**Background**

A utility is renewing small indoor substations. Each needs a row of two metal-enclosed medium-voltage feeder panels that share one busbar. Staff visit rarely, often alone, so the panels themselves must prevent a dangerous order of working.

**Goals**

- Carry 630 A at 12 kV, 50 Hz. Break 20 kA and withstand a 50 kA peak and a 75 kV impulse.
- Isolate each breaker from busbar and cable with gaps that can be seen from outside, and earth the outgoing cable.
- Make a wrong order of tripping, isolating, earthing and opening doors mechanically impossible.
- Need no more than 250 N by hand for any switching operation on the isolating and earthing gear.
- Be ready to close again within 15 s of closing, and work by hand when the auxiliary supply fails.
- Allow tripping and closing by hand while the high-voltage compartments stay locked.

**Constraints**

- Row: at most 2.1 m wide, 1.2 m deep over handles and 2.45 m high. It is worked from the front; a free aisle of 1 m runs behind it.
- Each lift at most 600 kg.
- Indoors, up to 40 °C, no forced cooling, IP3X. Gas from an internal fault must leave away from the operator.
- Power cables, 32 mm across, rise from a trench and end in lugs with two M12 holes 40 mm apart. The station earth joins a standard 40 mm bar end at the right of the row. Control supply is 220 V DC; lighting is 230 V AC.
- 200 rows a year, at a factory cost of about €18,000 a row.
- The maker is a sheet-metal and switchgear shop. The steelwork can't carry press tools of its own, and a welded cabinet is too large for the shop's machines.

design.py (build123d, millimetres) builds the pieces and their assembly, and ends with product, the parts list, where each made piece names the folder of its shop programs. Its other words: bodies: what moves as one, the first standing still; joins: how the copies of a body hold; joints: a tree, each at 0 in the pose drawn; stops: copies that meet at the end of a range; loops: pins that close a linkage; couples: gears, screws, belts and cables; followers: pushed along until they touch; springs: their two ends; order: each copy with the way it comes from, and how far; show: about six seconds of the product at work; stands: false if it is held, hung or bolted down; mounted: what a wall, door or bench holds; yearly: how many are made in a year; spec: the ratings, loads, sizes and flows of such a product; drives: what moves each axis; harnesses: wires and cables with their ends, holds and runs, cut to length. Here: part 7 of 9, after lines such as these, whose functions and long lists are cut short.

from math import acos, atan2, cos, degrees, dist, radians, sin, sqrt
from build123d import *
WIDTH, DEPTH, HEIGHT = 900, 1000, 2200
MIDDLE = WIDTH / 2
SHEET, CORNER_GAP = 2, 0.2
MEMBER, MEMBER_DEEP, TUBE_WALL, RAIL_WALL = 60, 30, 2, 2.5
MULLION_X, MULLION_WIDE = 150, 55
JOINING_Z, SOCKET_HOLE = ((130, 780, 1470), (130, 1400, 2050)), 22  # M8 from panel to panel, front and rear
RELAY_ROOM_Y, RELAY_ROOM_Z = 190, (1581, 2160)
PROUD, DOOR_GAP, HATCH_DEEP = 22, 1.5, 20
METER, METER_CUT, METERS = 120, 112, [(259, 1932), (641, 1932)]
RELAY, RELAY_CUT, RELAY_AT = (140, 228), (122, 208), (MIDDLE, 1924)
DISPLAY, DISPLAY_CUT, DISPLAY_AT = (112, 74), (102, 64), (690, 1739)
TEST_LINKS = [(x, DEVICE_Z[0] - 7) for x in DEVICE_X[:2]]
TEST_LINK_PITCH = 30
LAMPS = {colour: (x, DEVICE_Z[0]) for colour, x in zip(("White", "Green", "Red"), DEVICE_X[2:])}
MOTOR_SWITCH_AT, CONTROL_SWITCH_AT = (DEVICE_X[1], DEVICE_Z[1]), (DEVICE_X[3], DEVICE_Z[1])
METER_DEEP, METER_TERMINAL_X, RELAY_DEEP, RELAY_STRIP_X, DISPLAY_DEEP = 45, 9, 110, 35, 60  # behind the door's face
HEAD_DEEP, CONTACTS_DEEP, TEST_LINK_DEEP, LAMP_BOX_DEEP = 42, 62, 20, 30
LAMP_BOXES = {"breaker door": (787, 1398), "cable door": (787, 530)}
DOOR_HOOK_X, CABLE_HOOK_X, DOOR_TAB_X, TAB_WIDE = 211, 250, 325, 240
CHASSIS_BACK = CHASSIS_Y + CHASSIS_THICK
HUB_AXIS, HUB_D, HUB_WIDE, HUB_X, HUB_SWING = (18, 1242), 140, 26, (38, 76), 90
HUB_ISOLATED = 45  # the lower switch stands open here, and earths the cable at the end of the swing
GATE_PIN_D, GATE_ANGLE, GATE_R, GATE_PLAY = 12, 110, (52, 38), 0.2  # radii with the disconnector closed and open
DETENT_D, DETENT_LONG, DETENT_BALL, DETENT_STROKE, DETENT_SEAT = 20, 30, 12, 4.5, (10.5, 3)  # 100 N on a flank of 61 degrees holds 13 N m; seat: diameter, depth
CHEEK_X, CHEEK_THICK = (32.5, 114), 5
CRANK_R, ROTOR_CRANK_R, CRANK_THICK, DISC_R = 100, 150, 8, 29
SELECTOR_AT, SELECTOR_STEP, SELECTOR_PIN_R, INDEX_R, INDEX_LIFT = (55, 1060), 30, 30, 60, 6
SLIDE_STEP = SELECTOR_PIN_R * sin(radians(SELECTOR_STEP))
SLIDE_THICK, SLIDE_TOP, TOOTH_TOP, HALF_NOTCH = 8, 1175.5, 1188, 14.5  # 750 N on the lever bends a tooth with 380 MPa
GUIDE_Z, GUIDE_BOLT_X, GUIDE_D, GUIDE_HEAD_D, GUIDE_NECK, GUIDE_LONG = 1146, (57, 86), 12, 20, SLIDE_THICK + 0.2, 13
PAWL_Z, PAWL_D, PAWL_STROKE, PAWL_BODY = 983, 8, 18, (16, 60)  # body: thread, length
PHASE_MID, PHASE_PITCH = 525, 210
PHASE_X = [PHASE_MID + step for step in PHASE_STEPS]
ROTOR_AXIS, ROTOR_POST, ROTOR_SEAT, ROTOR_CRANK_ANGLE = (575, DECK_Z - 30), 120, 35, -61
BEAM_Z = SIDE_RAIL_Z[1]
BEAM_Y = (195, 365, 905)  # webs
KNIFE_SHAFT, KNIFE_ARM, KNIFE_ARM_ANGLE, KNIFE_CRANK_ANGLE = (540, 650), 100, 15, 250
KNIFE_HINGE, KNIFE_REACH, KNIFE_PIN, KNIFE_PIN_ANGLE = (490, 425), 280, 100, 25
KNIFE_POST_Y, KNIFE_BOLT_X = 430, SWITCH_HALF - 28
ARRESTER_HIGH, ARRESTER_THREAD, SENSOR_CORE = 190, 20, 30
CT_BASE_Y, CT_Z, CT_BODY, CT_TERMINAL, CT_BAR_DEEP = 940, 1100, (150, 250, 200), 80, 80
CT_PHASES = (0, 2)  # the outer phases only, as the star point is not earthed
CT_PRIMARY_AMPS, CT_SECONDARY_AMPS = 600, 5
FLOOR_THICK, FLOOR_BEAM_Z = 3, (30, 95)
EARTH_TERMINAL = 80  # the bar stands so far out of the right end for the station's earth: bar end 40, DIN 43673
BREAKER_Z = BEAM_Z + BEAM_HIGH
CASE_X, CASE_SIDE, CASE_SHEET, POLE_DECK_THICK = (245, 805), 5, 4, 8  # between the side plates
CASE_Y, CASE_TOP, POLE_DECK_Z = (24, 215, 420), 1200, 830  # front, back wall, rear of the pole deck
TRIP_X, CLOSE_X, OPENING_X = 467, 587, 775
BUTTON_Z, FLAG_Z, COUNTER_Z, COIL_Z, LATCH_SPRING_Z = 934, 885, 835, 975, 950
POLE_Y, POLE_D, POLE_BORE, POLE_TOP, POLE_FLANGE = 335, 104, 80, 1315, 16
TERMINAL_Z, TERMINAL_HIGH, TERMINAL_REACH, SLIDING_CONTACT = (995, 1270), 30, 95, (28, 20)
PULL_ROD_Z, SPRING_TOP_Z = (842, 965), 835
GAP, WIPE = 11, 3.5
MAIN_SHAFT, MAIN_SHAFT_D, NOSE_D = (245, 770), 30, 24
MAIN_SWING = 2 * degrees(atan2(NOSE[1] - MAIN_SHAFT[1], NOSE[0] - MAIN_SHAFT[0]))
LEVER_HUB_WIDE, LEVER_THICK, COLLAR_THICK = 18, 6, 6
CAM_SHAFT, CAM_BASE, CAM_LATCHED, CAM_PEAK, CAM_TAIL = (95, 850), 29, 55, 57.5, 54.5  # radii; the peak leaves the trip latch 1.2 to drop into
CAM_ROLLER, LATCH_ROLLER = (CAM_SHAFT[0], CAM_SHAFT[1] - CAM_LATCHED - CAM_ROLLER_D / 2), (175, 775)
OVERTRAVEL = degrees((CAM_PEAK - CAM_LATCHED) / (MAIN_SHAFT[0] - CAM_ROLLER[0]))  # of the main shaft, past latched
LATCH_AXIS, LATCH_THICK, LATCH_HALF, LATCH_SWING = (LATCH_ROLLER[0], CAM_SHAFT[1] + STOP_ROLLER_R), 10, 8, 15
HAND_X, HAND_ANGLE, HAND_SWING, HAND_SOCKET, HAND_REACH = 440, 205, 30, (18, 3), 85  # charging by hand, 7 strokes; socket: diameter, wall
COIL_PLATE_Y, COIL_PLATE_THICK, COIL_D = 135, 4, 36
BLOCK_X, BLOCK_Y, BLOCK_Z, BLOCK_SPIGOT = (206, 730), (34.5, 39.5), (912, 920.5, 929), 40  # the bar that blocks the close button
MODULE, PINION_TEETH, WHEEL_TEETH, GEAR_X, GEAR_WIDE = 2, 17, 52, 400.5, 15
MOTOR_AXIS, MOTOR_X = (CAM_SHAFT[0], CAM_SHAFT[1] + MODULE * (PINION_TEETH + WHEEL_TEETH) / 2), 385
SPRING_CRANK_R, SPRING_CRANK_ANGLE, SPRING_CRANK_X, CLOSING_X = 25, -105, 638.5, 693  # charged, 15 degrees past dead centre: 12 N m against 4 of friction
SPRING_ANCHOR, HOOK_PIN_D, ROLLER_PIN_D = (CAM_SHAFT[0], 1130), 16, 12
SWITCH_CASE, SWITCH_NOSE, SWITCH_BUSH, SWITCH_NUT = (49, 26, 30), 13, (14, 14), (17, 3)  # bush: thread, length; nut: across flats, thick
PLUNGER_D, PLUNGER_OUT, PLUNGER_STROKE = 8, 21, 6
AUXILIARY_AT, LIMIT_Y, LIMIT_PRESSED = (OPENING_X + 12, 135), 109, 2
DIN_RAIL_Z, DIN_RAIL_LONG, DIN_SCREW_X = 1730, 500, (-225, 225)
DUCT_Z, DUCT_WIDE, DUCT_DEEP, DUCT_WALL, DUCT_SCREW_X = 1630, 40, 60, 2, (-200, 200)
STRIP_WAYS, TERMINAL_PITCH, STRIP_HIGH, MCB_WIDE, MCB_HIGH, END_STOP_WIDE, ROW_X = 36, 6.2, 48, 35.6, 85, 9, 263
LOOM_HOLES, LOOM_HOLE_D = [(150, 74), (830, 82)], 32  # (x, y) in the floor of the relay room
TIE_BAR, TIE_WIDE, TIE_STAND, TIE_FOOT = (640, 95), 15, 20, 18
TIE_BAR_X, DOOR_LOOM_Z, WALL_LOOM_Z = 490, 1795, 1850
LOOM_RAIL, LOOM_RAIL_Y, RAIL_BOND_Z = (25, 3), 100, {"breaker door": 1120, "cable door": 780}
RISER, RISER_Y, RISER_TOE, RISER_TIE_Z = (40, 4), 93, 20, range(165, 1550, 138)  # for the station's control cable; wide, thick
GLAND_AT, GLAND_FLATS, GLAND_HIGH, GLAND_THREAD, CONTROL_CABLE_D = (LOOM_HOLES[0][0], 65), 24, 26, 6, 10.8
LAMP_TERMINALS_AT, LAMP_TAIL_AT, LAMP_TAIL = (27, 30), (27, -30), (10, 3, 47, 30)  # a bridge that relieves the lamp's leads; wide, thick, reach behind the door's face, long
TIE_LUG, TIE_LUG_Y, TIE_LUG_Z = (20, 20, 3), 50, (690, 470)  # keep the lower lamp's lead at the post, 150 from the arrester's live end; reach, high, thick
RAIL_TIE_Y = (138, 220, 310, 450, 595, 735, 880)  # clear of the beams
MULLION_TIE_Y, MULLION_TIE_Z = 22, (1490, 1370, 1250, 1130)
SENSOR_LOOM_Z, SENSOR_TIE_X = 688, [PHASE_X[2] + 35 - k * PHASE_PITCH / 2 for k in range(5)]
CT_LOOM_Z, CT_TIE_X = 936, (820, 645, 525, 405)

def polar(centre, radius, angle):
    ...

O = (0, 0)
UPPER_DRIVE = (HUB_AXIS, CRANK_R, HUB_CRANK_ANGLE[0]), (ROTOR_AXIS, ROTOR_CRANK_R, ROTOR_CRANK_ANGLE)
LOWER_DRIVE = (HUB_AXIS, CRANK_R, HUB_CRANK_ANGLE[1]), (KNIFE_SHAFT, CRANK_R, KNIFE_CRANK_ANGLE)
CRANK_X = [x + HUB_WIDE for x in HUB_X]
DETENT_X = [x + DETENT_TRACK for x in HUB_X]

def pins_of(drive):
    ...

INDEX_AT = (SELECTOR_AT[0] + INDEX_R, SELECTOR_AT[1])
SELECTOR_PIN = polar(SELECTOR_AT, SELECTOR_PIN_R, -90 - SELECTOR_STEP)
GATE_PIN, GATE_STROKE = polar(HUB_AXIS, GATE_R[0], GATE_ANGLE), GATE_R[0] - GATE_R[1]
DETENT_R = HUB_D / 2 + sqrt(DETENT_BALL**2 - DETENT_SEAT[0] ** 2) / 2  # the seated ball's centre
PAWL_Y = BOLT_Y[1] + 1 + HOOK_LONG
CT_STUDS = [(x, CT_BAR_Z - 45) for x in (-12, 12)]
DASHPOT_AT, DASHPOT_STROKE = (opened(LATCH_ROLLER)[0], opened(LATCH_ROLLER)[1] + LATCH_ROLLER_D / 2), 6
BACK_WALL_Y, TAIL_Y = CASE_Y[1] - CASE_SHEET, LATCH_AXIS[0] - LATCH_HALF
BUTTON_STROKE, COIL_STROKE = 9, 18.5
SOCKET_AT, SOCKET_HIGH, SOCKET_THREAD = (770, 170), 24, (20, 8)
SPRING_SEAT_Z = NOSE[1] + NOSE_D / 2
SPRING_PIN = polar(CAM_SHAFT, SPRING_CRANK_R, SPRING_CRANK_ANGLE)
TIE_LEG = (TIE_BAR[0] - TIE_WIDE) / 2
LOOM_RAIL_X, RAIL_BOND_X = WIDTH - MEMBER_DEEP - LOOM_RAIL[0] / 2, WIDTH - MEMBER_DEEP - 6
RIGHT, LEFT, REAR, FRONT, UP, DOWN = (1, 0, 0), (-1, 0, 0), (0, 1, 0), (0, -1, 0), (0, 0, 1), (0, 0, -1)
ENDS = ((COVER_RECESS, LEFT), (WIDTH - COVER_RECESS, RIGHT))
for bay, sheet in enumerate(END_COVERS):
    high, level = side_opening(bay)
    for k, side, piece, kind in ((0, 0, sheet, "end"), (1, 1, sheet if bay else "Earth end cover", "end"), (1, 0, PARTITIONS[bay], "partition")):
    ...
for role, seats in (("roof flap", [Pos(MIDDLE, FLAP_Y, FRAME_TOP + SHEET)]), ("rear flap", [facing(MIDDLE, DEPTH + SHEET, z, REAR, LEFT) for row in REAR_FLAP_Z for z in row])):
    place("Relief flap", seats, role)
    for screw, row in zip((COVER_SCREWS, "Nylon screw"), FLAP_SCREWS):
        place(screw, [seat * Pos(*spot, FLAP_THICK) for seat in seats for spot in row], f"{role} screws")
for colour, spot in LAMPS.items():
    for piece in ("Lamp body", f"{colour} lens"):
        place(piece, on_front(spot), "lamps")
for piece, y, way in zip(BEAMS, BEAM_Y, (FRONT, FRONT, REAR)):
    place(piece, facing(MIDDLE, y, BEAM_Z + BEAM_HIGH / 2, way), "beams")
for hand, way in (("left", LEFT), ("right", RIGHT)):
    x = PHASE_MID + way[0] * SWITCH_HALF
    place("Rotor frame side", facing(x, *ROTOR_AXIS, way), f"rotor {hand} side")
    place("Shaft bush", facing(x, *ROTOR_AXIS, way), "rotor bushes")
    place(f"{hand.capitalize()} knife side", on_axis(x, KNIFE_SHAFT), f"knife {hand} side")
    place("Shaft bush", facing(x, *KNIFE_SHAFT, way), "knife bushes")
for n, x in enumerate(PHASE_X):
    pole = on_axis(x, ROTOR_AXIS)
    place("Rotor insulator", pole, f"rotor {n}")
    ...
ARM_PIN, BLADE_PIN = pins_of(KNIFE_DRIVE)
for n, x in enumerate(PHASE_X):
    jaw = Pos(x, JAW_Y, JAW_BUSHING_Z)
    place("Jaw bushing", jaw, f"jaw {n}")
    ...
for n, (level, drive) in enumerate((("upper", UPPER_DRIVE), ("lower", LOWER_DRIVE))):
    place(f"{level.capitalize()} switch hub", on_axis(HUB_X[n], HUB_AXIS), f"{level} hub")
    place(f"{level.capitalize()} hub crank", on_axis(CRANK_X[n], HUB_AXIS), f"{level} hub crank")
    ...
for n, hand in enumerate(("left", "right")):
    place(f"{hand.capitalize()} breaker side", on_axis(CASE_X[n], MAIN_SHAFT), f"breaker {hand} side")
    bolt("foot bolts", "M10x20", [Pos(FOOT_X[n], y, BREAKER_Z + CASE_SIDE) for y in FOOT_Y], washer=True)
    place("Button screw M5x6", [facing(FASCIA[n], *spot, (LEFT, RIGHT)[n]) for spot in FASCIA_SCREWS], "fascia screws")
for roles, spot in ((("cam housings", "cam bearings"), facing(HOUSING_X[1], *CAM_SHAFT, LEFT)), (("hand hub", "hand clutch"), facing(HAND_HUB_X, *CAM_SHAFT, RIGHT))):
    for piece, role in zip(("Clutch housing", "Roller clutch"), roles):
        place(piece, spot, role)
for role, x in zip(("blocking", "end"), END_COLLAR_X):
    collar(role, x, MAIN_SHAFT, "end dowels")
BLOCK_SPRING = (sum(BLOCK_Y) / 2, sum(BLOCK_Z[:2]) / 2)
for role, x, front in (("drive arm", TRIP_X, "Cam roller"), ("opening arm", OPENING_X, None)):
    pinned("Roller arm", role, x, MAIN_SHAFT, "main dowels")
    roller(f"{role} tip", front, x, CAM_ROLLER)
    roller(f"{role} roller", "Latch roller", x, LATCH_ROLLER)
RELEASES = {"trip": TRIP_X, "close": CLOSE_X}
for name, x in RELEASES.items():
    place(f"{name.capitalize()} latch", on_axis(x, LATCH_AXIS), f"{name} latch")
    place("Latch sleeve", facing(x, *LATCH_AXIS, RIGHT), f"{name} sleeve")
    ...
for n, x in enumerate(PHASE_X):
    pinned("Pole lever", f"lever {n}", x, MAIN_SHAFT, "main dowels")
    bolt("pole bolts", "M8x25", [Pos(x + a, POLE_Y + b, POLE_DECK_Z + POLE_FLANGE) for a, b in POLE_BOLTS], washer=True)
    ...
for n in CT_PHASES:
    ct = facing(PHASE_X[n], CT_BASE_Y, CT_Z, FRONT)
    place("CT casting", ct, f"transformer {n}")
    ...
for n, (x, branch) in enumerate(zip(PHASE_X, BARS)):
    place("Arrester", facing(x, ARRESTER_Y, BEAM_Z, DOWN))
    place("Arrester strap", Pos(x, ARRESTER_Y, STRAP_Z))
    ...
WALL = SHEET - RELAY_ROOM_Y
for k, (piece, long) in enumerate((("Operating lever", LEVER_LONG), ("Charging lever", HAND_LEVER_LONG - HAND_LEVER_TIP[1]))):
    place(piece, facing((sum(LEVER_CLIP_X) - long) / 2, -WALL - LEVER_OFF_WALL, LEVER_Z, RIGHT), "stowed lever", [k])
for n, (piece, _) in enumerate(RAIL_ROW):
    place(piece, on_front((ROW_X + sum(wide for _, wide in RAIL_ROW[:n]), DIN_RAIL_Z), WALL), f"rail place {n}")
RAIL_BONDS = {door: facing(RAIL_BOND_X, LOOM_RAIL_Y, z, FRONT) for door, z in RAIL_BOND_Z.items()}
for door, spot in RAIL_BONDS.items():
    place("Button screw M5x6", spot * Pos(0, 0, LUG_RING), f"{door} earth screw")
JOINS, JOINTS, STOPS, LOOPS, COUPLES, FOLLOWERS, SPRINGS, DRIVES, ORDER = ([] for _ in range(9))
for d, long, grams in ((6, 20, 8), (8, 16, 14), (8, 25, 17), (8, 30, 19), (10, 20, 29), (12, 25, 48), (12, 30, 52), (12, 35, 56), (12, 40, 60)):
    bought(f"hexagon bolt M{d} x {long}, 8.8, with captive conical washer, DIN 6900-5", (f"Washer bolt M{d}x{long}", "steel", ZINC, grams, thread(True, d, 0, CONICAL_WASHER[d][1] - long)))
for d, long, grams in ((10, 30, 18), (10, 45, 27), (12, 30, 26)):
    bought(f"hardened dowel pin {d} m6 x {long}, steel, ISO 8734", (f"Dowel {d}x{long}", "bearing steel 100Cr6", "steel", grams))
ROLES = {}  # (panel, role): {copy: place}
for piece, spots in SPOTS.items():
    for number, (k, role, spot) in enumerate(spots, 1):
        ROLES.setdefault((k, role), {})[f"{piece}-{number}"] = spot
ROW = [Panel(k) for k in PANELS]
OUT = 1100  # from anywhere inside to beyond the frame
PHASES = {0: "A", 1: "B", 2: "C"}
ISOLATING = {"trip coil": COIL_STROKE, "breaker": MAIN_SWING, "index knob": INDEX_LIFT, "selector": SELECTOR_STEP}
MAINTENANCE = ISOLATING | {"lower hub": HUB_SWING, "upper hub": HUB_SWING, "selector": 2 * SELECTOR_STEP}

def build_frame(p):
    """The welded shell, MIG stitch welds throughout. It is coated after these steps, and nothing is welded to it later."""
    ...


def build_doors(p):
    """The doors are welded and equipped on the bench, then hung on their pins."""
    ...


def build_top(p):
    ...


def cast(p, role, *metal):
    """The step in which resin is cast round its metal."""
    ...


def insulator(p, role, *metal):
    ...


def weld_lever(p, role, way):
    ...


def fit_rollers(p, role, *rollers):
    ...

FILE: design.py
def fit_switch(p, role, cam, *way_in, pressed=0):
    """The plunger's own spring keeps it on the cam."""
    spot, = ROLES[p.k, role].values()
    p.joint(role, "slide", "frame", [f"{role} plunger"], tuple(spot.position), UP, [-pressed, PLUNGER_STROKE - pressed])
    p.follow(role, -1, f"{role} plunger", cam)
    return [p.put(f"{role}, {role} plunger", (UP, 25), *way_in), p.put(f"{role} nut", (DOWN, 20), *way_in)]


def with_clips(*roles):
    return [role + part for role in roles for part in ("", " clips")]


def clamps(role):
    return [role, f"{role} springs", f"{role} lock nuts"]


def fit_contact(p, role, way):
    """A post with its pad; the tongue is torch-brazed on."""
    p.join(f"{role} tongue", f"{role} pad", "solder")
    steps, post = [p.put(f"{role} pad"), p.put(f"{role} tongue", (way, 80))], [p.put(f"{role} post", (way, 300))]
    if (p.k, f"{role} post inserts") in ROLES:
        steps, post = [*steps, *p.insert(f"{role} post inserts"), cast(p, f"{role} post", f"{role} post inserts", f"{role} tongue")], []
    return [*post, p.group(role, *steps), p.put(f"@{role}", (way, 300)), *p.fasten(f"{role} bolts")]


def build_disconnector(p):
    poles = [f"rotor {n}{part}" for n in PHASES for part in ("", " inserts")]
    p.joint("disconnector", "hinge", "frame", ["Rotor carrier", "Drum end", "Rotor shroud", "Rotor drive stub", "Rotor idle stub", "stub pins", "rotor bolts", "rotor spacers", *poles, *clamps("rotor clamps"),
                                               "upper crank", "upper crank collar", "rotor dowel"], (PHASE_MID, *ROTOR_AXIS), RIGHT)
    for n, hand in enumerate(("left", "right")):
        p.join("Rotor frame end", f"rotor {hand} side", "weld")
        JOINS.append([p.all("rotor bushes")[n], *p.one(f"rotor {hand} side"), "press"])
    for role, other, how in (("Outrigger", "rotor left side", "weld"), ("outrigger bush", "Outrigger", "press"), ("Drum end", "Rotor carrier", "weld"), ("stub pins", "Drum end", "press")):
        p.join(role, other, how)
    for end in (0, 1):
        p.join("Rotor shroud", "Drum end", "weld", [end] * 2)
    p.join("Parking tongue", "Rotor frame end", "solder", [0] * len(PHASES))
    drum = p.group("drum", p.put("Rotor carrier"), *p.along("Drum end", RIGHT, 50), *p.along("Rotor shroud", REAR, 50))
    steps = [p.put("rotor left side"), p.put("Rotor frame end", (RIGHT, 50)), p.put("rotor right side", (RIGHT, 50)), p.put("Outrigger", (LEFT, 50)), p.put("Parking tongue", (REAR, 50)),
             *p.insert("rotor bushes", "outrigger bush"), drum, p.put("@drum", ((0, -0.5, 1), 150)),
             p.put("Rotor drive stub", (LEFT, 200)), p.put("Rotor idle stub", (RIGHT, 100)), *p.insert("stub pins")]
    for n in PHASES:
        steps += [insulator(p, f"rotor {n}"), p.put(f"@rotor {n}", (UP, 500))]
    steps += p.fasten("rotor bolts")
    p.join("rotor dowel", "Rotor drive stub", "press")
    for n in PHASES:
        steps += fit_contact(p, f"top {n}", UP) + fit_contact(p, f"bottom {n}", DOWN)
    steps += [p.put("rotor spacers", (FRONT, 30), (RIGHT, 60)), *p.fasten(*clamps("rotor clamps"), travel=60, singly=True), weld_lever(p, "upper crank", LEFT), p.put("@upper crank", (LEFT, 60)), *p.fasten("rotor dowel")]
    return [p.group("disconnector", *steps), p.put("@disconnector", (DOWN, 100), (FRONT, 10), (DOWN, 190), (RIGHT, OUT)), *p.fasten("deck bolts")]


def build_lower_switch(p):
    p.joint("knife shaft", "hinge", "frame", ["Knife shaft", "knife dowels", "knife stop collar", "lower crank", "lower crank collar", "Knife arm", "arm pins"], (PHASE_MID, *KNIFE_SHAFT), RIGHT)
    for n, hand in enumerate(("left", "right")):
        p.join("bearers", f"knife {hand} side", "weld")
        JOINS.append([p.all("knife bushes")[n], *p.one(f"knife {hand} side"), "press"])
    steps = [p.put("knife left side"), p.put("bearers", (RIGHT, 50)), p.put("knife right side", (RIGHT, 100)), *p.insert("knife bushes"), p.put("knife stop collar, Knife arm", (UP, 200)),
             p.put("Knife shaft", (LEFT, OUT)), weld_lever(p, "lower crank", LEFT), p.put("@lower crank", (LEFT, 60)), *p.fasten("knife dowels")]
    for n, x in enumerate(PHASE_X):
        knife, link = f"knife {PHASES[n]}", f"link {PHASES[n]}"
        p.joint(knife, "hinge", "frame", [f"knife {n}", f"knife {n} spacer", *clamps(f"knife {n} clamps"), *with_clips(f"knife {n} pin")], (x, *KNIFE_HINGE), RIGHT)
        p.joint(link, "hinge", "knife shaft", [f"link {n}"], (x, *ARM_PIN), RIGHT)
        LOOPS.append({"between": [p(link), p(knife)], "at": p.at(x, *BLADE_PIN), "axis": RIGHT})
        steps += [insulator(p, f"jaw {n}"), p.put(f"@jaw {n}", (UP, 500)), *fit_contact(p, f"hinge {n}", DOWN), p.put(f"link {n}", (REAR, 45), (DOWN, 400)), p.put(f"knife {n}", (DOWN, 200)),
                  p.put(f"knife {n} spacer", (DOWN, 200)), *p.fasten(*clamps(f"knife {n} clamps"), travel=60), *p.pin(f"knife {n} pin")]
    p.join("arm pins", "Knife arm", "press")
    p.join("knife dowels", "Knife shaft", "press")
    return [p.group("lower switch", *steps, *p.fasten("jaw bolts"), *p.insert("arm pins")), p.put("@lower switch", (DOWN, 285), (FRONT, 20), (RIGHT, OUT)), *p.fasten("knife bolts", travel=52, then=[(UP, 150)]),
            *p.fasten("knife foot bolts")]


def build_pole(p, n):
    x, contact, seat = PHASE_X[n], f"contact {PHASES[n]}", f"wipe {PHASES[n]}"
    p.joint(contact, "slide", "frame", [f"{piece} {n}" for piece in ("Interrupter stem", "Contact rod", "Pull rod", "Wipe stud", "Wipe pin", "Wipe nut", "Spring cap", "Contact spring")] + [f"Pull rod {n} inserts"],
            (x, POLE_Y, TERMINAL_Z[0]), DOWN, [0, GAP])
    p.joint(seat, "slide", contact, [f"Spring seat {n}"], (x, POLE_Y, SPRING_SEAT_Z), DOWN, [-(GAP + WIPE) * OVERTRAVEL / MAIN_SWING, WIPE])
    p.follow(contact, -1, f"Wipe pin {n}", f"lever {n}")
    p.follow(seat, 1, f"Spring seat {n}", f"lever {n}")
    p.spring(f"Contact spring {n}", (seat, x, POLE_Y, SPRING_SEAT_Z + COLLAR_THICK), (contact, x, POLE_Y, SPRING_TOP_Z))
    p.join(f"Sliding contact {n}", f"Lower terminal {n}", "press")
    return [p.group(f"pole {n}", p.put(f"Interrupter bottle {n}, Interrupter stem {n}"), p.put(f"Upper terminal {n}", (UP, 50)), *p.fasten(f"stem screw {n}", travel=80), p.put(f"Lower terminal {n}", (DOWN, 50)),
                    cast(p, f"Pole shell {n}", f"Interrupter bottle {n}", f"Upper terminal {n}", f"Lower terminal {n}"),
                    p.put(f"Sliding contact {n}", (DOWN, 250)), insulator(p, f"Pull rod {n}", f"Contact rod {n}"), p.put(f"@Pull rod {n}", (DOWN, 300)),
                    p.group(f"cartridge {n}", p.put(f"Wipe pin {n}"), *[p.put(f"{piece} {n}", (UP, 120)) for piece in ("Spring seat", "Contact spring", "Spring cap")]),
                    *[p.put(f"{piece} {n}", (DOWN, 120)) for piece in ("Wipe stud", "@cartridge", "Wipe nut")]), p.put(f"@pole {n}", (UP, 650))]


def build_breaker(p):
    arms = ("drive arm", "opening arm")
    p.joint("breaker", "hinge", "frame", ["Main shaft", "main dowels", "end dowels", "blocking", "blocking collar", "flag", "flag collar", "end collar", *arms, *[f"lever {n}" for n in PHASES], "drive arm tip",
                                          *[f"{role} roller" for role in arms], *[f"{role} {part} pin" for role in arms for part in ("tip", "roller")]],
            (PHASE_MID, *MAIN_SHAFT), LEFT, [-OVERTRAVEL, MAIN_SWING], {"trip coil": COIL_STROKE}, holds_by=p.one("trip latch", "drive arm roller"))
    p.stop("breaker", [MAIN_SWING], "opening arm roller", "Dashpot body")
    p.joint("charging", "hinge", "frame", ["Cam shaft", "Closing cam", "cam dowels", "stop arm", "stop arm roller", "stop arm roller pin", "spring crank",
                                           "Crank pin", "Charging wheel", "One way clutch", "flywheel", "flywheel collar"], (PHASE_MID, *CAM_SHAFT), LEFT, after={"close coil": COIL_STROKE, "breaker": -OVERTRAVEL})
    p.joint("hand charging", "hinge", "frame", ["hand hub", "hand clutch", "Charging socket"], (HAND_X, *CAM_SHAFT), LEFT, [0, HAND_SWING], holds_by="hand")
    p.stop("hand charging", [0, HAND_SWING], "Charging socket", "Fascia")
    p.joint("motor", "hinge", "frame", ["Motor shaft", "Motor pinion"], (MOTOR_X, *MOTOR_AXIS), LEFT)
    COUPLES.append({"follows": p("motor"), "drive": p("charging"), "ratio": -WHEEL_TEETH / PINION_TEETH, "between": p.one("Motor pinion", "Charging wheel")})
    DRIVES.append({"joint": p("charging"), "by": p.one("Motor case", "Motor shaft"), "rated": 44, "peak": 85, "speed": 49, "brake": False})
    p.joint("dashpot", "slide", "frame", ["Dashpot rod"], (OPENING_X, *DASHPOT_AT), UP, [0, DASHPOT_STROKE])
    p.follow("dashpot", -1, "Dashpot rod", "opening arm roller")
    p.spring("Closing spring", ("frame", CLOSING_X, *SPRING_ANCHOR), ("charging", CLOSING_X, *SPRING_PIN))
    p.spring("Opening spring", ("frame", OPENING_X, *SPRING_ANCHOR), ("breaker", OPENING_X, *CAM_ROLLER))
    p.joint("close block", "slide", "frame", ["Close block"], (BLOCK_X[0], *BLOCK_SPRING), RIGHT, [0, 2 * SLIDE_STEP])
    p.follow("close block", -1, "Close block", "Door bolt")
    p.spring("Block spring", ("close block", BLOCK_X[1], *BLOCK_SPRING), ("frame", CASE_X[1], *BLOCK_SPRING))
    latches = []
    for name, x in RELEASES.items():
        bearing = [f"{name} sleeve", f"{name} bearing"]
        p.join(f"{name} sleeve", f"{name} latch", "press")
        p.join(f"{name} bearing", f"{name} sleeve", "press")
        p.joint(f"{name} coil", "slide", "frame", [f"{name} plunger"], (x, COIL_PLATE_Y, COIL_Z), REAR, [0, COIL_STROKE])
        p.joint(f"{name} button", "slide", "frame", [f"{name} button"], (x, CASE_Y[0], BUTTON_Z), REAR, [0, BUTTON_STROKE], holds_by="hand")
        p.joint(f"{name} latch", "hinge", "frame", [f"{name} latch", *bearing], (x, *LATCH_AXIS), LEFT, [0, LATCH_SWING])
        p.follow(f"{name} latch", -1, f"{name} latch", f"{name} plunger", f"{name} button")
        p.spring(f"{name} spring", ("frame", x, BACK_WALL_Y, LATCH_SPRING_Z), (f"{name} latch", x, LATCH_AXIS[0] + LATCH_HALF, LATCH_SPRING_Z))
        DRIVES.append({"joint": p(f"{name} coil"), "by": p.one(f"{name} coil", f"{name} plunger"), "rated": 80, "peak": 150, "speed": 1000, "brake": False})
        latches += [p.group(f"{name} latch", p.put(f"{name} latch"), *p.insert(*bearing), p.put(f"{name} spring", (REAR, 50))), p.put(f"@{name} latch", (DOWN, 350))]
    for hand in ("left", "right"):
        for role in ("Breaker back", "Pole deck"):
            p.join(role, f"breaker {hand} side", "weld")
    for role, other, how in (("Mechanism plate", "Breaker back", "weld"), ("Mechanism plate", "Pole deck", "weld"), ("Breaker back", "Pole deck", "weld"),
                             ("Motor plate", "Breaker back", "weld"), ("Coil plate", "Mechanism plate", "weld"), ("Dashpot lug", "breaker right side", "weld"),
                             ("Latch bearer", "Breaker back", "weld"), ("Latch bearer", "Coil plate", "weld"), ("cam housings", "Mechanism plate", "weld"), ("cam bearings", "cam housings", "press"),
                             ("Charging socket", "hand hub", "weld"), ("hand clutch", "hand hub", "press"),
                             ("Crank pin", "spring crank", "press"), ("One way clutch", "Charging wheel", "press"), ("One way clutch", "Cam shaft", "press"),
                             ("Motor pinion", "Motor shaft", "press"), ("main dowels", "Main shaft", "press"), ("end dowels", "Main shaft", "press"),
                             ("cam dowels", "Cam shaft", "press"), ("Counter", "Fascia", "snap"), ("Fascia collar", "Fascia", "weld"), ("Sight pane", "Fascia", "glue")):
        p.join(role, other, how)
    p.join("limit switch lug", "Mechanism plate", "weld", [1])
    p.join("Closing cam", "cam dowels", "press", [1])
    JOINS.extend([a, b, "press"] for a, b in zip(p.all("Main bush"), p.all("breaker left side", "Mechanism plate", "breaker right side")))
    case = [p.put("Pole deck"), p.put("Breaker back", (UP, 50)), p.put("breaker left side", (LEFT, 50)), p.put("breaker right side", (RIGHT, 50)), p.put("Mechanism plate, Motor plate, Dashpot lug, Latch bearer", (FRONT, 300)),
            p.put("Coil plate, limit switch lug", (FRONT, 200)), *p.insert("cam housings", "cam bearings", travel=35), *p.insert("Main bush", travel=20), *p.fasten("Breaker socket"),
            p.put("Antipump relay", (FRONT, 250)), *p.fasten("antipump screws")]
    drive = [*latches, p.put("latch spacers", (DOWN, 250)), *p.pin("latch axle", travel=450), p.put("Closing cam", (FRONT, 200)), fit_rollers(p, "stop arm", "roller"), p.put("@stop arm", (FRONT, 200)),
             weld_lever(p, "flywheel", LEFT), p.put("@flywheel", (FRONT, 200)),
             p.group("hand hub", p.put("hand hub"), *p.along("Charging socket", UP, 50), *p.insert("hand clutch")), p.put("@hand hub", (FRONT, 200)),
             *fit_switch(p, "limit switch", "spring crank", (FRONT, 200), pressed=LIMIT_PRESSED),
             p.group("spring crank", p.put("spring crank"), p.put("Crank pin", (RIGHT, 30))), p.put("@spring crank", (DOWN, 5), (FRONT, 200)),
             p.group("wheel", p.put("Charging wheel"), p.put("One way clutch", (LEFT, 50))), p.put("@wheel", (FRONT, 200)), p.put("Cam shaft", (LEFT, 500)), *p.fasten("cam dowels"),
             p.group("motor", p.put("Motor case, Motor shaft"), p.put("Motor pinion", (RIGHT, 50))), p.put("@motor", (UP, 100), (FRONT, 200)), *p.fasten("motor screws", travel=14, then=[(UP, 100), (FRONT, 200)]),
             p.put("trip coil, trip plunger, close coil, close plunger", (FRONT, 200)), p.put("Dashpot body, Dashpot rod", (UP, 60), (FRONT, 250))]
    levers = [p.put("lever 0, lever 1, lever 2", (FRONT, 60), (DOWN, 20), (FRONT, 340))]
    for role in arms:
        levers += [fit_rollers(p, role, "tip", "roller"), p.put(f"@{role}", (DOWN, 450))]
    levers += [weld_lever(p, "flag", LEFT), p.put("@flag", (DOWN, 250)), p.put("Main shaft", (RIGHT, 700)), weld_lever(p, "blocking", RIGHT), p.put("@blocking", (LEFT, 60)), p.put("end collar", (RIGHT, 60)),
               *p.fasten("main dowels"), *p.insert("end dowels")]
    front = [*fit_switch(p, "auxiliary switch", "opening arm", (LEFT, 45), (FRONT, 200)),
             p.put("Closing spring", (DOWN, 5), (RIGHT, 20), (FRONT, 150)), *p.pin("anchor", travel=220), p.put("Block spring", (FRONT, 100)), p.put("Close block", (LEFT, 600)),
             p.put("trip button, close button", (FRONT, 200)),
             p.group("fascia", p.put("Fascia"), p.put("Fascia collar", (FRONT, 50)), p.put("Sight pane", (REAR, 50))),
             p.put("@fascia", (FRONT, 60)), p.put("Counter", (FRONT, 60)), *p.fasten("fascia screws")]
    poles = [step for n in PHASES for step in build_pole(p, n)] + p.fasten("pole bolts")
    return [p.group("breaker", *case, *drive, *poles, *levers, *front), p.put("@breaker", (FRONT, 600)), *p.fasten("foot bolts", travel=30, singly=True)]


def build_rods(p):
    """Each rod is set to length on the bench and pinned to its switch."""
    steps = []
    for level, drive, x, switch, moves in (("upper", UPPER_DRIVE, CRANK_X[0], "disconnector", [(DOWN, 200), (REAR, 120)]), ("lower", LOWER_DRIVE, CRANK_X[1], "knife shaft", [(FRONT, 30), (UP, 260), (REAR, 70)])):
        near, far = [(x + CRANK_THICK / 2, *pin) for pin in pins_of(drive)]
        rod = f"{level} rod"
        p.joint(rod, "hinge", f"{level} hub", [rod, f"{level} clevises", f"{level} lock nuts", *with_clips(f"{rod} near pin", f"{rod} far pin")], near, RIGHT)
        LOOPS.append({"between": [p(rod), p(switch)], "at": p.at(*far), "axis": RIGHT})
        steps += [p.group(rod, p.put(rod), *p.insert(f"{level} lock nuts", f"{level} clevises")), p.put(f"@{rod}", *moves, (RIGHT, OUT)), *p.pin(f"{rod} far pin", travel=30)]
    return steps


def build_interlock(p):
    p.joint("index knob", "slide", "frame", ["Index knob"], (INDEX_AT[0], -PROUD, INDEX_AT[1]), FRONT, [0, INDEX_LIFT])
    p.joint("selector", "hinge", "frame", ["Selector handle", "Selector sector", "selector pin", "selector screw"], (SELECTOR_AT[0], -PROUD, SELECTOR_AT[1]), FRONT, [0, 2 * SELECTOR_STEP],
            {joint: value for joint, value in MAINTENANCE.items() if joint != "selector"}, holds_by=p.one("Index knob", "Selector sector"))
    p.joint("locking slide", "slide", "frame", ["Locking slide", "Door bolt", "door bolt screws", "Cable door bolt", "cable bolt screws"], (GUIDE_BOLT_X[0], CHASSIS_BACK, GUIDE_Z), RIGHT, [0, 2 * SLIDE_STEP])
    LOOPS.append({"between": [p("locking slide"), p("selector")], "type": "slot", "at": p.at(SELECTOR_PIN[0], CHASSIS_BACK + SLIDE_THICK / 2, SELECTOR_PIN[1]), "axis": FRONT, "along": UP})
    for role, other, how in (("cheeks", "Chassis", "weld"), ("cheeks", "Detent bridge", "weld"), ("interlock switch lug", "Chassis", "weld"),
                             ("selector pin", "Selector sector", "press"), ("Legend plate", "Interlock face", "glue")):
        p.join(role, other, how)
    hubs, from_the_side = [], [(REAR, 100), (LEFT, 300)]
    for level, x, freed in zip(("upper", "lower"), DETENT_X, (ISOLATING | {"lower hub": HUB_ISOLATED}, ISOLATING)):
        hub, detent = f"{level} hub", f"{level} detent"
        p.joint(hub, "hinge", "frame", [hub, f"{hub} crank"], (x, *HUB_AXIS), RIGHT, [0, HUB_SWING], freed, holds_by=p.one(detent, hub))
        p.stop(hub, [0, HUB_SWING], hub, "gate pin")
        p.joint(detent, "slide", "frame", [detent], (x, *polar(HUB_AXIS, DETENT_R, 90)), UP, [-1, DETENT_STROKE - 1])
        p.follow(detent, -1, detent, hub)
        p.join(f"{hub} crank", hub, "weld")
        hubs += [p.group(hub, p.put(hub), p.put(f"{hub} crank", (RIGHT, 50))), p.put(f"@{hub}", (REAR, 250))]
    p.joint("gate pin", "turn-slide", "frame", with_clips("gate pin"), (CHEEK_X[0], *GATE_PIN), (0, *polar(O, -1, GATE_ANGLE)), {"slide": [0, GATE_STROKE]}, about=RIGHT)  # it rolls in its slots
    COUPLES.append({"follows": f"{p('gate pin')}.slide", "drive": p("upper hub"), "ratio": GATE_STROKE / HUB_SWING, "between": p.one("gate pin", "upper hub")})
    p.joint("pawl", "slide", "frame", ["Pawl"], (DOOR_HOOK_X, PAWL_Y, PAWL_Z), FRONT, [0, PAWL_STROKE])
    p.follow("pawl", 1, "Pawl", "Door hook")
    unit = p.group("interlock", p.put("Chassis"), p.put("cheeks, interlock switch lug", (REAR, 100)), p.put("Detent bridge", (UP, 50)), *hubs, *p.pin("hub pins", "gate pin", travel=120),
                   p.group("slide", p.put("Locking slide"), p.put("Slide guide", (REAR, 30))), p.put("@slide", (DOWN, 300)), p.put("Interlock face", (FRONT, 100)),
                   *p.fasten("face screws", "guide bolts"), p.put("Legend plate", (FRONT, 60)), p.put("Selector rose, Selector handle", (FRONT, 80)),
                   p.group("sector", p.put("Selector sector"), p.put("selector pin", (FRONT, 30))), p.put("@sector", (REAR, 100)), *p.fasten("selector screw"), p.put("Index body, Index knob", (FRONT, 80)),
                   *fit_switch(p, "interlock switch", "Door bolt", (REAR, 100)))
    return [unit, p.put("@interlock", (FRONT, 300)), *p.fasten("chassis bolts", travel=68, then=[(FRONT, 100)]), *p.pin("lower rod near pin", travel=30),
            *p.pin("upper rod near pin", travel=30, then=[(DOWN, 40), *from_the_side]), *p.fasten("cheek bolts", travel=17, then=from_the_side, singly=True),
            p.put("upper detent body, upper detent, lower detent body, lower detent", (UP, 50), *from_the_side),
            p.put("Door bolt", (REAR, 18), (DOWN, 45), (REAR, 32), (DOWN, 555), (RIGHT, 250), (FRONT, 200)), *p.fasten("door bolt screws"), p.put("Pawl body, Pawl", *from_the_side)]


def build_panel(p):
    """Everything inside one panel, while its sides, rear and roof are open."""
    for hand in ("left", "right"):
        p.join("beams", f"{hand} rails", "weld", [1] * 3)
        p.join("Floor beam", f"{hand} rails", "weld", [0] * 3)
        p.join("rear beams", f"{hand} rear post", "weld")
    p.join("Busbar beam", "rear rails", "weld", [3])
    p.join("Busbar beam", "Relay box", "weld")
    p.join("Earth tongue", "Earthing bar", "solder")
    under_arresters = [(DOWN, 120), (FRONT, 500)]
    steps = [*build_frame(p), p.put("Gland plate", (UP, 5), (REAR, 137), (UP, 150), (RIGHT, OUT)), *p.fasten("gland screws", travel=14), p.put("Cable grommet", (UP, 10), (FRONT, 30), (UP, 150), (RIGHT, OUT)),
             *p.fasten("Cable cleat", travel=25, then=[(UP, 150)], nuts=[(REAR, 50), (UP, 150)]),
             *build_disconnector(p), *build_lower_switch(p), *build_rods(p), p.group("earthing bar", p.put("Earthing bar"), p.put("Earth tongue", (UP, 50))), p.put("@earthing bar", (RIGHT, OUT)),
             p.put("Arrester", (DOWN, 50), (FRONT, 300))]
    for n in CT_PHASES:
        p.join(f"primary ends {n}", f"primary {n}", "solder")
        p.join(f"secondary {n}", f"winding {n}", "solder")
        steps += [p.group(f"transformer {n}", p.put(f"core {n}"), p.put(f"winding {n}", in_place="wound"), p.put(f"primary {n}", (UP, 250)), p.put(f"primary ends {n}", (FRONT, 100)), p.put(f"secondary {n}", (DOWN, 50)),
                          cast(p, f"transformer {n}", *[f"{metal} {n}" for metal in ("primary", "primary ends", "core", "winding", "secondary")])),
                  p.put(f"@transformer {n}", (FRONT, OUT))]
    return [*steps, p.put("branch bars", (UP, 30), (RIGHT, OUT)), p.put("Post insulator", (DOWN, 60), (REAR, OUT)), *p.fasten("transformer bolts", "hanger bolts"), *p.fasten("secondary screws", *[f"{door} earth screw" for door in RAIL_BONDS], travel=15),
            p.put("Through link", (FRONT, OUT)),
            *build_breaker(p), p.put("Jaw link", (FRONT, 100), (DOWN, 20), (RIGHT, OUT)), p.put("Transformer link", (UP, 100), (RIGHT, OUT)), p.put("Breaker link", (RIGHT, OUT)),
            p.put("Arrester strap", (RIGHT, 80), (FRONT, 500)), *p.fasten("bar bolts", "strap bolts", travel=40), *p.fasten("pad bolts", travel=40, nuts=[(RIGHT, 60)]), *p.fasten("earth balls", travel=30),
            *p.fasten("ear bolts", travel=30, then=under_arresters, nuts=under_arresters), *build_interlock(p)]


def build_relay_room(p):
    snapped = [f"rail place {n}" for n in range(4)]
    for role in snapped:
        p.join(role, "Terminal rail", "snap")
    p.join("rail place 4", "Terminal rail", "clamp")
    p.join("Duct lid", "Wiring duct", "snap")
    p.join("stowed lever", "Lever clip", "snap")
    p.join("Lever clip", "Relay box", "snap")
    return [p.group("rail", p.put("Terminal rail"), *[p.put(role, (FRONT, 50)) for role in snapped], p.put("rail place 4", (RIGHT, DIN_RAIL_LONG))), p.put("@rail", (FRONT, 250)),
            p.put("Wiring duct", (FRONT, 250)), *p.fasten("wall screws"), p.put("Loom grommet", (UP, 40), (FRONT, 250)),
            p.put("Cable gland", (UP, 100), (RIGHT, 100), (FRONT, 250)), p.put("Duct lid", (FRONT, 250)), *p.fasten("wall earth nut"),
            p.put("Lever clip", (FRONT, 250)), p.put("stowed lever", (FRONT, 250))]


first, second = ROW
JOINS += [[nut, second.all("left front post", "left rear post")[n // len(JOINING_Z[0])], "weld"] for n, nut in enumerate(second.all("joining nuts"))]
ORDER += [*build_panel(first),
          second.group("panel", *build_panel(second), second.put("partition covers", (LEFT, 100)), *second.fasten("partition screws"),
                       second.put("Wall bushing", (LEFT, 300)), *second.fasten("bushing screws")),
          second.put("@panel", (RIGHT, 300)), *first.fasten("joining bolts", travel=60, singly=True), first.put("Busbar, Main earth bar", (LEFT, 2 * WIDTH + 2 * EARTH_TERMINAL))]
for p in ROW:
    ORDER += [*p.fasten("busbar bolts"), p.put("Earth link", (RIGHT, 40), (FRONT, 700)), p.put("Earth spur", (FRONT, 300)),
              *p.fasten("earth bolts", nuts=[(REAR, 40), (LEFT, 40), (UP, 150)]), *p.fasten("spur balls", travel=30),
              *p.fasten("header bolts", then=[(DOWN, 150)]), *build_relay_room(p), *build_doors(p), *build_top(p)]
for p, (_, way) in zip(ROW, ENDS):
    ORDER += [p.put("end covers", (way, 200)), *p.fasten("end screws")]

# ---------------------------------------------------------------- wiring
STRIP_NETS = ["PE", "UA", "UB", "UC", "IA", "IC", "IN", "IN", "TRIP", "CLOSE", "CLOSED", "OPEN", "CHARGED", "MOTOR", "KM+", "KM+", "KM-", "KM-", "KM-", "HM+",
              "L", "L", "L", "N", "N", "N", "V1", "V2", "spare", "spare", "KM+ in", "KM- in", "HM+ in", "HM- in", "L in", "N in"]  # like neighbours are bridged
STRIP_Y, MCB_Y, DUCT_Y = -WALL - 25, -WALL - 32, -WALL - 24
STATION_CORES = {27: "yellow", 28: "white", 31: "red", 32: "black", 33: "orange", 34: "violet", 35: "brown", 36: "blue"}  # by way of the strip
WIRE_KINDS = {"P": ("2.5 mm2 flex green-yellow", 0), "I": ("2.5 mm2 flex black", CT_SECONDARY_AMPS), "U": ("1 mm2 flex white", 0.001),
              "L": ("1 mm2 flex brown", 0.1), "N": ("1 mm2 flex blue", 0.1)}  # by the net's first letter, with the lasting current
CONTROL_WIRE = ("1 mm2 flex grey", 0.4)
HARNESSES = []

class Harness:
    """Ends, holds, runs and wires of one loom, placed as in the left panel. A role may come with the number of its copy."""

    def __init__(self, p, name, after):
        self.p, self.ends, self.holds, self.runs, self.wires, self.cables, self.ways = p, {}, {}, [], [], [], {}
        HARNESSES.append({"name": p(name), "after": self.copy(after), "ends": self.ends, "holds": self.holds, "runs": self.runs, "wires": self.wires, "cables": self.cables})

    def copy(self, role):
        role, number = role if isinstance(role, tuple) else (role, 0)
        return f"@{self.p(role[1:])}" if role[0] == "@" else self.p.all(role)[number]

    def end(self, name, role, by, at, out, **more):
        self.ends[name] = {"on": self.copy(role), "by": by, "at": self.p.at(*at), "out": out} | more

    def terminals(self, name, role, pins, out, by="ferrule", first=1, **more):
        self.end(name, role, by, [sum(values) / len(pins) for values in zip(*pins)], out, pins={str(pin): self.p.at(*spot) for pin, spot in enumerate(pins, first)}, **more)

    def strip(self, out, *groups):
        """Groups of neighbouring ways, each named after its first."""
        for first, last in groups:
            ways = range(first, last + 1)
            self.terminals(f"x{first}", "rail place 0", [(ROW_X + (way - 0.5) * TERMINAL_PITCH, STRIP_Y, DIN_RAIL_Z + out[2] * STRIP_HIGH / 2) for way in ways], out, first=first)
            self.ways |= {way: f"x{first}.{way}" for way in ways}

    def control_breakers(self, out):
        for n in range(3):
            left = ROW_X + STRIP_WAYS * TERMINAL_PITCH + n * MCB_WIDE
            self.terminals(f"q{n + 1}", f"rail place {n + 1}", [(left + MCB_WIDE * k / 4, MCB_Y, DIN_RAIL_Z + out[2] * MCB_HIGH / 2) for k in (1, 3)], out)

    def hold(self, name, at, along, **how):
        self.holds[name] = {"at": self.p.at(*at), "along": along} | how

    def trunk(self, letter, role, along, spots, **more):
        """A straight stretch through numbered ties on that copy, or through loose breakouts."""
        via = []
        for n, spot in enumerate(spots):
            self.hold(f"{letter}{n + 1}", spot, along, **({"tie": self.copy(role)} if role else {}))
            via += [round(dist(spots[n - 1], spot) + 0.2, 1)] * bool(n) + [f"{letter}{n + 1}"]
        if len(spots) > 1:
            self.run(*via, **more)

    def run(self, *via, **more):
        self.runs.append({"via": [self.p.at(*stop) if isinstance(stop, tuple) else stop for stop in via]} | more)

    def branches(self, hold, **lengths):
        for end, long in lengths.items():
            self.run(hold, long, end)

    def chain(self, net, *pins):
        self.wires += [[net, start, end, *WIRE_KINDS.get(net[0], CONTROL_WIRE)] for start, end in zip(pins, pins[1:])]

    def from_strip(self, table):
        for way, pins in table.items():
            self.chain(STRIP_NETS[way - 1], self.ways[way], *pins.split())


def behind_door(spot, deep, across=(0,), up=(0,)):
    return [(spot[0] + x, deep - PROUD, spot[1] + z) for x in across for z in up]


def switch_terminals(h, name):
    """Common, break and make terminal of each of the three contacts."""
    spot, = ROLES[h.p.k, f"{name} switch"].values()
    long, _, deep = SWITCH_CASE
    h.terminals(name, f"{name} switch", [tuple((spot * Pos(SWITCH_NOSE - long / 2 + x, y, -deep)).position) for y in (0, -7, 7) for x in (-12, 0, 12)], UP)


def wire_door(p):
    """From the top of the terminal strip along the wall's tie bar, in an arch over the hinge, and along the door's tie bar."""
    h, leg = Harness(p, "Door loom", "@relay door"), TIE_BAR_X + TIE_LEG
    wall, door = -WALL - TIE_STAND, SHEET - PROUD + TIE_STAND
    h.strip(UP, (1, 8), (9, 20), (27, 28))
    for n, name in enumerate(("ammeter", "voltmeter")):
        h.terminals(name, ("meters", n), behind_door(METERS[n], METER_DEEP + 7, (-METER_TERMINAL_X, METER_TERMINAL_X), [-8]), DOWN)
    for name, x in (("inputs", -RELAY_STRIP_X), ("relay", RELAY_STRIP_X)):
        h.terminals(name, "relay", behind_door(RELAY_AT, RELAY_DEEP + 12, [x], [8 * k - 72 for k in range(5)]), REAR)
    h.terminals("display", "display", behind_door(DISPLAY_AT, DISPLAY_DEEP, (-12, -4, 4, 12)), REAR)
    for n, (colour, spot) in enumerate(LAMPS.items()):
        h.terminals(colour.lower(), ("lamps", n), behind_door(spot, HEAD_DEEP, (-6, 6)), REAR)
    for n, name in enumerate(("trip_link", "close_link")):
        h.terminals(name, ("test links", n), behind_door(TEST_LINKS[n], TEST_LINK_DEEP, up=(-TEST_LINK_PITCH / 2, TEST_LINK_PITCH / 2)), REAR)
    h.terminals("motor", "Motor switch body", behind_door(MOTOR_SWITCH_AT, HEAD_DEEP, (-6, 6)), REAR)
    h.terminals("control", "Control switch contacts", behind_door(CONTROL_SWITCH_AT, CONTACTS_DEEP, (-12, 0, 12)), REAR)
    h.trunk("w", "wall tie bar", RIGHT, [(x, wall - 8.5, WALL_LOOM_Z) for x in (335, 395, 480, 610, 735)])
    h.trunk("a", "wall tie bar", UP, [(leg, wall - 9, WALL_LOOM_Z + 70)])
    h.trunk("b", "door tie bar", DOWN, [(leg, door + 9, DOOR_LOOM_Z + 70)])
    h.trunk("d", "door tie bar", LEFT, [(x, door + off, DOOR_LOOM_Z) for x, off in ((735, 8.5), (675, 8), (595, 8), (520, 7.5), (445, 7), (365, 5.5), (290, 4.5))])
    h.run("w5", 112, "a1")
    h.run("a1", 560, (leg, 85, 2120), "b1", cover="grey spiral")
    h.run("b1", 112, "d1")
    h.branches("w1", x1=115)
    h.branches("w2", x9=115)
    h.branches("w3", x27=115)
    h.branches("d1", display=115)
    h.branches("d2", voltmeter=145)
    h.branches("d3", red=90)
    h.branches("d4", relay=200, green=90, control=185)
    h.branches("d5", white=90)
    h.run("d5", 215, (RELAY_AT[0] - RELAY_STRIP_X, RELAY_DEEP, DOOR_LOOM_Z + 5), "inputs", cover="ties")
    h.branches("d6", close_link=95, motor=175)
    h.branches("d7", ammeter=145, trip_link=95)
    h.from_strip({1: "display.4 inputs.5", 2: "display.1", 3: "display.2", 4: "display.3", 5: "ammeter.1", 6: "inputs.3", 7: "inputs.2", 8: "inputs.4",
                  9: "control.1 trip_link.1", 10: "control.3 close_link.1", 11: "red.1", 12: "green.1", 13: "white.1", 14: "motor.2", 15: "control.2 relay.3",
                  16: "relay.1", 17: "red.2 green.2 white.2", 18: "relay.2", 20: "motor.1", 27: "voltmeter.1", 28: "voltmeter.2"})
    h.chain("IA metered", "ammeter.2", "inputs.1")
    h.chain("TRIP by relay", "relay.4", "trip_link.2")
    h.chain("CLOSE by relay", "relay.5", "close_link.2")


def wire_station(p):
    """The station's cable comes out of the trench through the gland and climbs the riser; its cores go on through the duct."""
    h, (x, y), floor = Harness(p, "Station cable", "Cable gland"), LOOM_HOLES[0], RELAY_ROOM_Z[0]
    (lane, level), slots = (DUCT_Y - 20, DUCT_Z - 4), {"x27": (425, 85), "x31": (475, 118)}
    h.end("trench", "Cable gland", "open", (*GLAND_AT, FLOOR_THICK + RISER[1] - GLAND_THREAD), UP)
    h.hold("gland", (*GLAND_AT, GLAND_HIGH), UP, by=h.copy("Cable gland"))
    h.ends["jacket"] = {"by": "strip", "at": p.at(x, y + 5, floor + 10), "along": UP}
    h.strip(DOWN, (27, 28), (31, 36))
    h.trunk("t", "Cable riser", UP, [(x, RISER_Y - CONTROL_CABLE_D / 2 - 0.3, z) for z in RISER_TIE_Z])
    h.hold("fork", (slots["x27"][0], lane, level), RIGHT)
    h.run("trench", 25, "gland")
    h.run("gland", 143, "t1")
    h.run(f"t{len(RISER_TIE_Z)}", 47, "jacket")
    h.run("jacket", 335, (x + 8, y + 45, level + 8), (MIDDLE - DIN_RAIL_LONG / 2, lane, level), "fork", **{"in": h.copy("Wiring duct")})
    for end, (slot, long) in slots.items():
        h.run("fork", long, (slot, lane, DUCT_Z + DUCT_WIDE / 2), end)
    cores = [[STRIP_NETS[way - 1], str(n), str(n), colour, CONTROL_WIRE[1]] for n, (way, colour) in enumerate(STATION_CORES.items(), 1)]
    h.cables.append({"kind": f"{len(cores)}x1.5 control cable", "d": CONTROL_CABLE_D, "from": "trench", "to": "jacket", "cores": cores})
    h.wires += [[net, f"jacket.{pin}", h.ways[way], f"1.5 mm2 flex {colour}", amps] for way, (net, _, pin, colour, amps) in zip(STATION_CORES, cores)]


def wire_supplies(p):
    h = Harness(p, "Supply loom", "@rail")
    h.strip(UP, (31, 36))
    h.control_breakers(UP)
    h.trunk("f", None, RIGHT, [(x, MCB_Y, DIN_RAIL_Z + 80) for x in (492, 528)])
    h.branches("f1", x31=65, q1=38)
    h.branches("f2", q2=38, q3=70)
    h.from_strip({31: "q1.1", 32: "q1.2", 33: "q2.1", 34: "q2.2", 35: "q3.1", 36: "q3.2"})


def wire_panel(p):
    """From under the terminal strip through the duct: left to the interlock, right down the loom rail to breaker, lamps, sensors and transformers."""
    h, (left, right) = Harness(p, "Panel loom", "Loom grommet"), LOOM_HOLES
    floor, rail_x = RELAY_ROOM_Z[0], LOOM_RAIL_X - 7
    h.strip(DOWN, (1, 4), (5, 8), (9, 14), (15, 20), (21, 26))
    h.control_breakers(DOWN)
    h.end("plug", "Breaker socket", "M23 12", (*SOCKET_AT, CASE_TOP + SOCKET_HIGH), UP, row=RIGHT)
    switch_terminals(h, "interlock")
    slots = {"x1": 275, "x5": 300, "x9": 325, "x15": 375, "x21": 400, "q1": 500, "q2": 550, "q3": 575}
    h.trunk("f", None, RIGHT, [(x, DUCT_Y, DUCT_Z - 8) for x in (MIDDLE - DIN_RAIL_LONG / 2, *slots.values(), MIDDLE + DIN_RAIL_LONG / 2)], **{"in": h.copy("Wiring duct")})
    for n, (end, x) in enumerate(slots.items(), 2):
        h.run(f"f{n}", 65 if end[0] == "q" else 81, (x, DUCT_Y, DUCT_Z + 20), end)

    h.trunk("m", ("mullions", 1), DOWN, [(MULLION_X + 1, MEMBER_DEEP + 3, z) for z in MULLION_TIE_Z])
    h.run("f1", 245, (left[0] - 15, left[1] + 25, floor + 20), (left[0] - 4, left[1] - 6, floor), "m1", cover="grey sleeve")
    h.branches("m4", interlock=110)

    h.trunk("r", "Loom rail", DOWN, [(rail_x, LOOM_RAIL_Y - off, 1500 - 140 * n) for n, off in enumerate((8, 7, 6, 6, 6, 6))])
    h.run("f10", 266, (*right, floor + 15), (*right, floor - 15), "r1", cover="ties")
    h.run("r1", 265, "plug", cover="grey sleeve")
    h.trunk("p", None, DOWN, [(WIDTH - MEMBER_DEEP - TIE_LUG[0] + 5, TIE_LUG_Y - 3.5, z) for z in TIE_LUG_Z], cover="grey spiral")
    for n in range(len(TIE_LUG_Z)):
        h.holds[f"p{n + 1}"]["tie"] = h.copy(("Tie lug", n))
    h.run("r6", 130, "p1", cover="grey spiral")
    for name, door, tie, loop, sag in (("upper_lamp", "breaker door", "r1", 340, (20, 30, -85)), ("lower_lamp", "cable door", "p2", 260, (20, 8, -130))):
        across, up = LAMP_TERMINALS_AT
        (x, y, z), = behind_door(LAMP_BOXES[door], LAMP_TAIL[2] + 3.5, [LAMP_TAIL_AT[0]], [LAMP_TAIL_AT[1]])
        h.terminals(name, f"{door} lamp", behind_door(LAMP_BOXES[door], LAMP_BOX_DEEP, (across - 3, across + 3), [up]), REAR, after=h.copy(f"@{door}"))
        h.hold(f"{name}_tail", (x, y, z), UP, tie=h.copy(f"{door} lamp"), after=h.copy(f"@{door}"))
        h.run(tie, loop, (x + sag[0], y + sag[1], z + sag[2]), f"{name}_tail", cover="grey spiral")
        h.run(f"{name}_tail", 75, name)

    h.trunk("h", "Loom rail", REAR, [(LOOM_RAIL_X, y, BREAKER_Z + LOOM_RAIL[1] + 5) for y in RAIL_TIE_Y])
    h.run("r6", 122, (LOOM_RAIL_X - 24, LOOM_RAIL_Y + 5, BREAKER_Z + 35), "h1", cover="ties")
    h.trunk("s", ("beams", 1), LEFT, [(x, BEAM_Y[1] + 3.5, SENSOR_LOOM_Z) for x in SENSOR_TIE_X])
    h.run("h3", 150, (LOOM_RAIL_X - 25, BEAM_Y[1] + 12, BREAKER_Z), "s1")
    for n, x in enumerate(PHASE_X):
        h.end(f"sensor{n}", f"hinge {n} post", "lead", (x, KNIFE_POST_Y - SENSOR_CORE, BEAM_Z - 8), FRONT)
        h.run(f"s{5 - 2 * n}", 105, f"sensor{n}")

    h.trunk("u", "Loom rail", UP, [(LOOM_RAIL_X, CT_BASE_Y - LOOM_RAIL[1] - 4.5, z) for z in (780, 880)])
    h.trunk("c", "rear beams", LEFT, [(x, CT_BASE_Y - 4, CT_LOOM_Z) for x in CT_TIE_X])
    h.run("h7", 88, "u1")
    h.run("u2", 90, "c1")
    for n, tie in zip(CT_PHASES, (f"c{len(CT_TIE_X)}", "c1")):
        studs = [(PHASE_X[n] + x, CT_BASE_Y - y, CT_Z - CT_BODY[1] / 2 - 2) for x, y in CT_STUDS]
        h.hold(f"ct{n}", (PHASE_X[n] + 30, CT_BASE_Y - 40, CT_LOOM_Z + 8), LEFT)
        h.run(tie, 80, f"ct{n}")
        for k, (stud, long) in enumerate(zip(studs, (63, 43))):
            h.end(f"ct{n}s{k + 1}", (f"secondary {n}", k), "ring M5", stud, REAR, row=DOWN)
            h.run(f"ct{n}", long, f"ct{n}s{k + 1}")

    h.from_strip({2: "sensor0.1", 3: "sensor1.1", 4: "sensor2.1", 5: "ct0s1.1", 6: "ct2s1.1", 7: "ct2s2.1 ct0s2.1", 9: "plug.1", 10: "interlock.1", 11: "plug.3", 12: "plug.4", 13: "plug.5",
                  14: "plug.6", 15: "q1.1", 16: "plug.7", 17: "q1.2", 18: "plug.8", 19: "plug.10", 20: "q2.1", 21: "q3.1", 22: "upper_lamp.1", 23: "lower_lamp.1",
                  24: "q3.2", 25: "upper_lamp.2", 26: "lower_lamp.2"})
    h.chain("PE>IN", h.ways[1], h.ways[8])  # the secondaries are earthed here, once
    h.chain("CLOSE freed", "interlock.2", "plug.2")
    h.chain("HM-", "q2.2", "plug.9")
